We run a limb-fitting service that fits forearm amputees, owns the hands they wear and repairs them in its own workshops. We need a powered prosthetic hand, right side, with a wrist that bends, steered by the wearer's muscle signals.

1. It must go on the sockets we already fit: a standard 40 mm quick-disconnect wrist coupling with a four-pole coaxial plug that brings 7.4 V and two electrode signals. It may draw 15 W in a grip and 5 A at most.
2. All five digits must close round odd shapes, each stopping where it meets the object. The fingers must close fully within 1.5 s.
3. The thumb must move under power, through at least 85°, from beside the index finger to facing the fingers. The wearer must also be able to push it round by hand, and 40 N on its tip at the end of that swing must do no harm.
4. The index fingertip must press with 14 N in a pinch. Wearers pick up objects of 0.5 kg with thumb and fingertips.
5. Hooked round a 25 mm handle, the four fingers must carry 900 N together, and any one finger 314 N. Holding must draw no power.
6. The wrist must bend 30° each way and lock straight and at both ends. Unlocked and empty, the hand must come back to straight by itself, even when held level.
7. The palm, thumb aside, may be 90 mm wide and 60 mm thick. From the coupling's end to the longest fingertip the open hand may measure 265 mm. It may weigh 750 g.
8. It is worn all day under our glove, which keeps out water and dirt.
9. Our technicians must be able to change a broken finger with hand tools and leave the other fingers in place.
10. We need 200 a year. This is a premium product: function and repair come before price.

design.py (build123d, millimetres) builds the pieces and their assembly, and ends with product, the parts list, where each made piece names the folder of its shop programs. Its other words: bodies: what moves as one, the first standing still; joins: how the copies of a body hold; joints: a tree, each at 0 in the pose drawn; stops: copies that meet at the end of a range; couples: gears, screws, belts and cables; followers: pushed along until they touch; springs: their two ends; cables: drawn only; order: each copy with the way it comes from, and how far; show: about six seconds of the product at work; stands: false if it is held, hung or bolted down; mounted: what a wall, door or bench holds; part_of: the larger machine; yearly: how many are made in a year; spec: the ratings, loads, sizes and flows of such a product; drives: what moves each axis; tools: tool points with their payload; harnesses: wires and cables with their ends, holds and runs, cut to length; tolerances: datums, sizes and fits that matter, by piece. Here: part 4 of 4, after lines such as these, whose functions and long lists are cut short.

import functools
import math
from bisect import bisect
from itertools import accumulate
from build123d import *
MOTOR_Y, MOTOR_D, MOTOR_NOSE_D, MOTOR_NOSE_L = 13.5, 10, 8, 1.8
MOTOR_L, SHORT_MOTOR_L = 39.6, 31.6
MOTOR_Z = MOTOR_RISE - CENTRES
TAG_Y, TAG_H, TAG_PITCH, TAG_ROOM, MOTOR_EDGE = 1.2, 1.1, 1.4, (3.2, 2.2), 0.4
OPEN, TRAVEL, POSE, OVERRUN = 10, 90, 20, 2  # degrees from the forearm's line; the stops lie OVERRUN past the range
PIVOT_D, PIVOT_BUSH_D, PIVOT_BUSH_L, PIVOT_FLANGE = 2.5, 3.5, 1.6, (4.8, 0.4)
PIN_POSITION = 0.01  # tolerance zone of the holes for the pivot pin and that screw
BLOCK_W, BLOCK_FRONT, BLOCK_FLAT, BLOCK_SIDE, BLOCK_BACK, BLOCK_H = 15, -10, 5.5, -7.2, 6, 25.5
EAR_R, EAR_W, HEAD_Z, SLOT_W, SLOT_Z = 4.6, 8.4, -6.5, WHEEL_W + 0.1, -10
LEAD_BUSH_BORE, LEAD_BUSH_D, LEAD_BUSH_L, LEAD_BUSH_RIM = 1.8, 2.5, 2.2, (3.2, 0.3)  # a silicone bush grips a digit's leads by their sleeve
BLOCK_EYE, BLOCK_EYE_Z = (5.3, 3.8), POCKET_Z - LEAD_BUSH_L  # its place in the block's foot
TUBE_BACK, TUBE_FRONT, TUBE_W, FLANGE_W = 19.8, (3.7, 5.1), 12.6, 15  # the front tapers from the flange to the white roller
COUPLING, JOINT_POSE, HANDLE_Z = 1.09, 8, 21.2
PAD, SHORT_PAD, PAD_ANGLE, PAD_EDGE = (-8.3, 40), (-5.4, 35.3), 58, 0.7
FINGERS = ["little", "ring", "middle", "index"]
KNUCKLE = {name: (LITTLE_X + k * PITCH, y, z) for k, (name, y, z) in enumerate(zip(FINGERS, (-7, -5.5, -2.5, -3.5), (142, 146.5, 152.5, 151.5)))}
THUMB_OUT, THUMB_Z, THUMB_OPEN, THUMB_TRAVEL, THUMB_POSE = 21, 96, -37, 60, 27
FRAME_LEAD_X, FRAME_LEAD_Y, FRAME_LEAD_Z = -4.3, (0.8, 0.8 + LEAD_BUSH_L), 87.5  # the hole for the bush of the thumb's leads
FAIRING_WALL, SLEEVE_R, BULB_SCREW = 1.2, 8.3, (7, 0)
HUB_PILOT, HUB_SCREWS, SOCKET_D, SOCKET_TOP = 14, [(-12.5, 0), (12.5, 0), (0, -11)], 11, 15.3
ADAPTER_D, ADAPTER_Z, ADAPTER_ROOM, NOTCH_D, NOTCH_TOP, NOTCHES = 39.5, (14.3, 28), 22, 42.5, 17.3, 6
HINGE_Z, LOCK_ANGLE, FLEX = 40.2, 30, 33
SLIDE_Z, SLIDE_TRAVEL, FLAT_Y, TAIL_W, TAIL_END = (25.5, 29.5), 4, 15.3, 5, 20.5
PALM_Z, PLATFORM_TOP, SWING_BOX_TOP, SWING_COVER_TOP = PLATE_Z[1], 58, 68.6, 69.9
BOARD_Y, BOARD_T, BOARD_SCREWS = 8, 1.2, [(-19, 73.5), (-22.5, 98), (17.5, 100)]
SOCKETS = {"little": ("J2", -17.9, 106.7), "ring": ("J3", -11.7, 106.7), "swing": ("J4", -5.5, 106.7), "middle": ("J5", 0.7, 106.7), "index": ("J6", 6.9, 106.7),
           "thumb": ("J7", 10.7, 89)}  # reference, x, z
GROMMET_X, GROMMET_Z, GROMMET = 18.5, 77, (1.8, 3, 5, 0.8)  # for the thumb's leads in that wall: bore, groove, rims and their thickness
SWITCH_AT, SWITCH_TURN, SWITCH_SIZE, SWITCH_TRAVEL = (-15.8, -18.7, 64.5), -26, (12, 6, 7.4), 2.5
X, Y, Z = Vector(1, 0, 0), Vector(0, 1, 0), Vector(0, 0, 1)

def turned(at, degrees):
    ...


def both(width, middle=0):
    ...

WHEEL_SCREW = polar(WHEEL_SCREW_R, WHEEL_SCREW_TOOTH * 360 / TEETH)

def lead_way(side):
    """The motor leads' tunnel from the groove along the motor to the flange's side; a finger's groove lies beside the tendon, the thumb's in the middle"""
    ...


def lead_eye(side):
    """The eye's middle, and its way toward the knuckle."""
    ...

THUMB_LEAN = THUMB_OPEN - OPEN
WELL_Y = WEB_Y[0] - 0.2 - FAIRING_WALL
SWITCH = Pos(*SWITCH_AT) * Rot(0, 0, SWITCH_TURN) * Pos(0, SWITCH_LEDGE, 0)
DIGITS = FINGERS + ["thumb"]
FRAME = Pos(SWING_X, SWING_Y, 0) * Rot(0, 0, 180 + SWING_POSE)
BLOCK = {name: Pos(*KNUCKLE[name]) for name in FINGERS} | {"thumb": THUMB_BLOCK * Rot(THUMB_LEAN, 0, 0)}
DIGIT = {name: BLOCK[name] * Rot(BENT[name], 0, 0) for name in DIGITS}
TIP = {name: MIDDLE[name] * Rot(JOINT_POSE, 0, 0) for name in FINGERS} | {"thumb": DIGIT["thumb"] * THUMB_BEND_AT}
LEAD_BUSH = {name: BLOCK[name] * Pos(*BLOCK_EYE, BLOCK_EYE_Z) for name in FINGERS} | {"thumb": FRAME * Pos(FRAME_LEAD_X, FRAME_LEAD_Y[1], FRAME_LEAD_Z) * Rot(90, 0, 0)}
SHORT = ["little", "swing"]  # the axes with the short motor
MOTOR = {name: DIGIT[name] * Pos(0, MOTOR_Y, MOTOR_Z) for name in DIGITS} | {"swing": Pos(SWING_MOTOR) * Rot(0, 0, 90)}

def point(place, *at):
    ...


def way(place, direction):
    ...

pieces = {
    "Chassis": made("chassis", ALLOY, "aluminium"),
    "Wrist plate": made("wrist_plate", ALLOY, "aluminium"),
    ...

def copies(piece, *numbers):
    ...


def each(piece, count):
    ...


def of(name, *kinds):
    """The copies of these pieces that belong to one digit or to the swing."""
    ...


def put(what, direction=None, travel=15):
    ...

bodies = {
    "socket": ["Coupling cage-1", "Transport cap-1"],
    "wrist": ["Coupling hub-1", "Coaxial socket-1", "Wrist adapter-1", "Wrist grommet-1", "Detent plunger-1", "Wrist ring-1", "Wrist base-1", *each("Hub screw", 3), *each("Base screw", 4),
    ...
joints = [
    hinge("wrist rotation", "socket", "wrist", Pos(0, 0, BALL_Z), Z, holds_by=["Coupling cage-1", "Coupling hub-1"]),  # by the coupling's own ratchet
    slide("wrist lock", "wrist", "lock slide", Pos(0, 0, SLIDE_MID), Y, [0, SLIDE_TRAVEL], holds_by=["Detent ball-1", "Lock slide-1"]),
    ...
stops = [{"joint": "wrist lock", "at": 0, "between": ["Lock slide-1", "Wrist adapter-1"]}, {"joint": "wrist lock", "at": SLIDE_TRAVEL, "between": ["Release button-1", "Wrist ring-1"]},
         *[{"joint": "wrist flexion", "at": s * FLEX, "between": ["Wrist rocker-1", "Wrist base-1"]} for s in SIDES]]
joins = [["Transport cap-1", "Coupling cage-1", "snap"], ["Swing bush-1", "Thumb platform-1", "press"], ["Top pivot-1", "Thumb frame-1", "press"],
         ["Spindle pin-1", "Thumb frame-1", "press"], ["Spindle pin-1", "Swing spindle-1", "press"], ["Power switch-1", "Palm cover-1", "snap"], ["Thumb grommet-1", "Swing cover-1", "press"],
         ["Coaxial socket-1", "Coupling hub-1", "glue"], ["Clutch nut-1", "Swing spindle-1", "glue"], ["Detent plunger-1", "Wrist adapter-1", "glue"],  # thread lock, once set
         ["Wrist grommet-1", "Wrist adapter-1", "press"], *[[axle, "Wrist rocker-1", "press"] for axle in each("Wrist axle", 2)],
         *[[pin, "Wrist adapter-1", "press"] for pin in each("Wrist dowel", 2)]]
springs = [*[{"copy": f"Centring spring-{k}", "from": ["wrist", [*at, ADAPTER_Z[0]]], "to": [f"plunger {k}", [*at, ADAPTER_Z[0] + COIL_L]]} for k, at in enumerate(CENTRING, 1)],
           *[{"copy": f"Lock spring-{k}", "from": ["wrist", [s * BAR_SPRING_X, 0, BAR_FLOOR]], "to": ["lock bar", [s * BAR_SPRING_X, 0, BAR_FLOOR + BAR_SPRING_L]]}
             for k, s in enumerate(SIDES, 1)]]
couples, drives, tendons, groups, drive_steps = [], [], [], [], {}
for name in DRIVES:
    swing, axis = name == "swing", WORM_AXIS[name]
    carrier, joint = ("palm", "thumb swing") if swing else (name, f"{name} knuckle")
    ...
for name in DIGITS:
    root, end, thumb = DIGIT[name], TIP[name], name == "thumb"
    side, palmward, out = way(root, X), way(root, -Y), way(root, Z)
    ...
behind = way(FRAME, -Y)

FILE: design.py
# Every screw goes in with medium thread lock, and the wrist's bar, slide, plungers and springs with grease. Each tendon is made to length on a gauge. Its pin is
# pressed in through its eye, it is threaded as its segment goes on, and it is hitched on its roller before the anchor pin goes in.
order = [
    *groups,
    {"group": "thumb frame", "steps": [put("Thumb frame-1"), put("Top pivot-1", Z), put("Lead bush-5", way(FRAME, Y)), put("Frame fairing-1", -Z, 40),
                                       put("Cover screw-5", behind), put("@thumb", way(FRAME, Y), 25), put(each("Thumb screw", 2), behind)]},
    {"group": "swing cover", "steps": [put("Swing cover-1"), put("Thumb grommet-1", Y)]},
    {"group": "clutch", "steps": [put("Swing spindle-1"), put("Swing wheel-1", Z, 20), put("Clutch disc spring-1", Z), put("Clutch nut-1", Z)]},
    {"group": "swing", "steps": [*drive_steps["swing"], {"put": ["@clutch"], "path": [[0, -1.5, 0], [0, 0, 55]]}, put("Swing bush-1", -Z), put("@swing cover", Z, 50),
                                 put("Cover screw-4", Z), put("@thumb frame", Z, 40), put("Spindle pin-1", behind, 25), put("Pivot bracket-1", Z)]},
    {"group": "palm cover", "steps": [put("Palm cover-1"), put(["Power switch-1", "Switch knob-1"], way(SWITCH, -Y))]},
    {"group": "lock slide", "steps": [put("Lock slide-1"), put("Release button-1", -Y), put(each("Button screw", 2), -Y)]},
    {"group": "adapter", "steps": [put("Wrist adapter-1"), put("Wrist grommet-1", -Z), put(["Detent plunger-1", "Detent ball-1"], -Z), put(each("Wrist dowel", 2), Z)]},
    {"group": "wrist", "steps": [put(["Coupling cage-1", "Coupling hub-1"]), put("Coaxial socket-1", -Z), put("@adapter", Z), put(each("Hub screw", 3), Z, 20),
                                 put(each("Lock spring", 2), Z), put("Lock bar-1", Z), put("@lock slide", Z), put("Wrist ring-1", Z), put(each("Centring spring", 4), Z, 25),
                                 put(each("Centring plunger", 4), Z), put("Wrist base-1", Z, 20), put(each("Base screw", 4), Z, 25)]},
    put("Wrist plate-1"), put("@swing", Z), put(copies("Plate screw", 4, 5), -Z), put("Chassis-1", Y, 45), put(copies("Plate screw", 1, 2, 3), -Z), put(each("Bracket screw", 2), Y),
    put("Wrist rocker-1", -Z), put(each("Rocker screw", 4), -Z, 20), put("@wrist", -Z, 20), put("Wrist axle-1", -X, 25), put("Wrist axle-2", X, 25),
    put("Main board-1", Y), put(each("Board screw", 3), Y),
    *[step for name in FINGERS for step in (put(f"@{name}", Z, 130), put(of(name, "Knuckle screw"), -Y))],
    put("@palm cover", -Y, 70), put("Palm screw-1", -Y), put("Back cover-1", Y, 40), put(each("Cover screw", 3), Y), put("Transport cap-1", -Z),
]


# ---------------------------------------------------------------- wiring
def held(copy, place, at, along, after):
    return {"by": copy, "at": point(place, *at), "along": way(place, along), "after": after}


def motor_leads(name, holds, runs, plugged):
    """A motor's two leads, from its tags to its socket on the board; the controller limits their current and stops at a stall."""
    tags = {"on": of(name, "motor")[0], "by": "solder", "at": point(MOTOR[name], 0, TAG_Y, (SHORT_MOTOR_L if name in SHORT else MOTOR_L) + TAG_H),
            "out": way(MOTOR[name], -Y), "row": way(MOTOR[name], X), "pitch": TAG_PITCH}
    return {"name": f"{name.capitalize()} motor leads", "after": f"@{name} motor", "holds": holds, "runs": runs,
            "ends": {"motor": tags, "board": {"board": "Main board-1", "ref": SOCKETS[name][0], "after": plugged, "fitted_in_place": True, "keyed": "a numbered marker sleeve"}},
            "wires": [[f"{name.upper()}_{net}", f"motor.{pin}", f"board.{pin}", f"AWG32 flex {colour}", 0.4] for pin, net, colour in ((1, "A", "brown"), (2, "B", "black"))]}


LEAD_CUT = {"little": (31.5, 21), "ring": (38.5, 23), "middle": (38.5, 28), "index": (38.5, 38), "thumb": (40.5, 21)}  # free lengths inside the digit and on to the board
KNUCKLE_LOOP, THUMB_LOOP, SWING_LOOP = 33, 32, 24.5
harnesses = []
for name in DIGITS:
    root, side, top = DIGIT[name], -1 if name == "thumb" else 1, MOTOR_Z + (SHORT_MOTOR_L if name in SHORT else MOTOR_L)
    tunnel = lead_way(side)
    inside = ["motor", LEAD_CUT[name][0], point(root, tunnel[0].X / 3, MOTOR_Y - 3, top + TAG_H / 2), point(root, tunnel[0].X, tunnel[0].Y, top - 2), *(point(root, *p) for p in tunnel[:2]),
              point(root, side * 6, 4.7, 9.3), "root"]
    shell = of(name, "segment")[0]
    holds = {"root": held(shell, root, *lead_eye(side), shell), "bush": held(*of(name, "Lead bush"), LEAD_BUSH[name], Z * LEAD_BUSH_L / 2, -side * Z, "@thumb" if name == "thumb" else shell)}
    if name == "thumb":
        holds["wall"] = held("Thumb grommet-1", Pos(GROMMET_X, WELL_Y, GROMMET_Z), Y * FAIRING_WALL / 2, Y, "@thumb frame")
        runs = [[*inside, THUMB_LOOP, point(root, -7, 2.5, -2), point(FRAME, -6.5, 11, FRAME_LEAD_Z + 1), "bush"],
                {"via": ["bush", SWING_LOOP, point(FRAME, -5, -7.5, GROMMET_Z + 6), "wall"], "cover": "sleeve"}, ["wall", LEAD_CUT[name][1], [20, 5.5, 81], [20, 9, 87], "board"]]
    else:
        sleeved = ["bush", LEAD_CUT[name][1], point(BLOCK[name], BLOCK_EYE[0], BLOCK_BACK + 1, 1.2 - BLOCK_H),
                   [(KNUCKLE[name][0] + BLOCK_EYE[0] + SOCKETS[name][1]) / 2, BOARD_Y + 1, 119], "board"]
        runs = [[*inside, KNUCKLE_LOOP, point(BLOCK[name], 7, 8, -3), point(BLOCK[name], 7, 6, -12), "bush"], {"via": sleeved, "cover": "sleeve"}]
    harnesses.append(motor_leads(name, holds, runs, "Main board-1" if name == "thumb" else f"@{name}"))
harnesses += [
    motor_leads("swing", {}, [["motor", 31, [4, -1, 103], [1, 4, 103], [-3, 6.7, 108], [-5, 7, 114], "board"]], "Main board-1"),
    {"name": "Switch leads", "after": "Main board-1",
     "ends": {"board": {"board": "Main board-1", "ref": "J8"},
              "switch": {"on": "Power switch-1", "by": "solder", "at": point(SWITCH, SWITCH_TRAVEL / 2, SWITCH_SIZE[1] + 1.5, 0), "out": way(SWITCH, Y), "row": way(SWITCH, X), "pitch": 2.5}},
     "runs": [["board", 70, [-13, 10, 63], [-21.5, 6, 62], [-20, -1, 64], [-19, -8, 79], [-10, -10, 72], "switch"]],
     "wires": [["SWITCH", "board.1", "switch.1", "AWG32 flex white"], ["GND", "board.2", "switch.2", "AWG32 flex black"]]},
    {"name": "Wrist harness", "after": "Coaxial socket-1",
     "ends": {"socket": {"on": "Coaxial socket-1", "by": "solder", "at": [0, 0, SOCKET_TOP], "out": list(Z), "row": list(X), "pitch": 1.8},
              "board": {"board": "Main board-1", "ref": "J1", "after": "Main board-1", "fitted_in_place": True}},
     "holds": {"grommet": {"by": "Wrist grommet-1", "at": [0, 0, ADAPTER_ROOM + 1], "along": list(Z), "after": "@adapter"}},
     "runs": [["socket", 6.8, "grommet"], {"via": ["grommet", 45, [0, 0, HINGE_Z], [0, 3, PALM_Z], "board"], "cover": "braid"}],
     "wires": [["VBAT", "socket.1", "board.1", "AWG24 silicone red", 2], ["GND", "socket.2", "board.2", "AWG24 silicone black", 2],
               ["EMG_OPEN", "socket.3", "board.3", "AWG26 flex yellow"], ["EMG_CLOSE", "socket.4", "board.4", "AWG26 flex white"]]},
]


def fingers(angle, names=FINGERS):
    return {f"{name} knuckle": angle for name in names}


def handle(name, newtons):
    """A load on a handle of 25 mm that lies in the crook of a finger."""
    return {"on": of(name, "segment")[0], "newtons": newtons, "way": way(DIGIT[name], Y), "at": point(DIGIT[name], 0, sum(TUBE_FRONT) / 2, HANDLE_Z)}


product = {
    "name": "Myoelectric prosthetic hand with flex wrist",
    "yearly": 200,
    "part_of": "forearm prosthesis",
    "stands": False,
    "mounted": ["Coupling cage-1"],
    "pieces": pieces,
    "bodies": bodies,
    "joins": joins,
    "joints": joints,
    "stops": stops,
    "couples": couples,
    "followers": [{"joint": "lock bar", "between": ["Lock bar-1", "Lock slide-1", "Wrist rocker-1"], "toward": 1},
                  *[{"joint": f"plunger {k}", "between": [copy, "Wrist rocker-1"], "toward": 1} for k, copy in enumerate(each("Centring plunger", 4), 1)],
                  {"joint": "detent", "between": ["Detent ball-1", "Lock slide-1"], "toward": -1}],
    "springs": springs,
    "drives": drives,
    "tools": [{"on": "Index fingertip-1", "at": point(TIP["index"], 0, *PAD), "payload_kg": 0.5}],
    # Rails: VBAT 7.4 V, 2 A in a grip and 5 A at most, from the protected battery in the arm's socket through the coaxial socket and the wrist harness to J1;
    #   VM 7.4 V behind the 5 A fuse and the two FETs; +3V3, 30 mA, from U3 for the controller U1 and the radio U2.
    # Motors, 0.4 A at the rated torque and limited to 1 A (the index finger's to 1.13 A, the little finger's to 0.56 A, the swing's to 0.39 A), each on its own two leads:
    #   little J2, ring J3, swing J4, middle J5, index J6 and thumb J7, each on a bridge of four FETs behind its gate driver, U4 to U9, and with its own resettable fuse.
    #   They have no encoders and no brakes: a shunt tells when a digit has stalled, and its worm holds it. Only a grip runs up to the limit, one digit after another:
    #   the controller ends an opening stroke at the rated current.
    # The two electrodes come through the wrist harness to J1.3 and J1.4. The power switch, on J8, turns the FETs off and with them all drives.
    "cables": tendons,
    "harnesses": harnesses,
    "order": order,
    # The pivot pin and the wheel screw both fit the wheel and its block, so each piece has its two holes reamed in one set-up.
    "tolerances": {name: {"features": [{"at": [x, u, v + PIVOT_D / 2] if x else [u, v, 0], "position": PIN_POSITION} for x in cheeks for u, v in ((0, 0), turned(WHEEL_SCREW, lean))]}
                   for name, cheeks, lean in (("Knuckle wheel", [0], 0), ("Knuckle block", both(EAR_W - 2), 0), ("Thumb block", both(EAR_W - 2), THUMB_LEAN))},
    "show": [{"move": fingers(OPEN - POSE) | {"thumb knuckle": -THUMB_POSE, "thumb swing": 87, "wrist lock": SLIDE_TRAVEL}, "seconds": 1.1},
             {"move": fingers(65), "seconds": 1},  # key grip
             {"move": {"thumb knuckle": 9.5}, "seconds": 0.5},
             {"move": {"wrist flexion": LOCK_ANGLE, "wrist rotation": -50}, "seconds": 0.8},
             {"move": fingers(0) | {"thumb knuckle": -THUMB_POSE, "wrist flexion": -LOCK_ANGLE}, "seconds": 0.9},
             {"move": {"thumb swing": 2, "wrist flexion": 0}, "seconds": 1.1},
             {"move": fingers(42, ["index", "middle"]) | fingers(78, ["ring", "little"]) | {"thumb knuckle": 3, "wrist lock": 0}, "seconds": 1},  # tripod pinch
             {"move": fingers(0) | {"thumb knuckle": 0, "thumb swing": 0, "wrist rotation": 0}, "seconds": 1}],
    "spec": {"grams": 660, "volts": 7.4, "watts": 15,
             # Static limits: 90 kg in a hook grip, which passes through the four fingers into the chassis, and 32 kg on one finger.
             # That is 6.7 N m at its knuckle: 890 N on the thrust pad, and 330 MPa in the wheel's teeth, which yield at 430.
             "loads": [{"on": "Chassis-1", "newtons": 900, "way": list(Z), "at": point(BLOCK["ring"], 0, BLOCK_FRONT, -BLOCK_H)},
                       *[handle(name, 900 / len(FINGERS)) for name in FINGERS], handle("middle", 314),
                       {"on": "Index fingertip-1", "newtons": 14, "way": way(TIP["index"], Y), "at": point(TIP["index"], 0, *PAD)}]},  # fingertip grip in a pinch; the straight finger gives 13 N
}
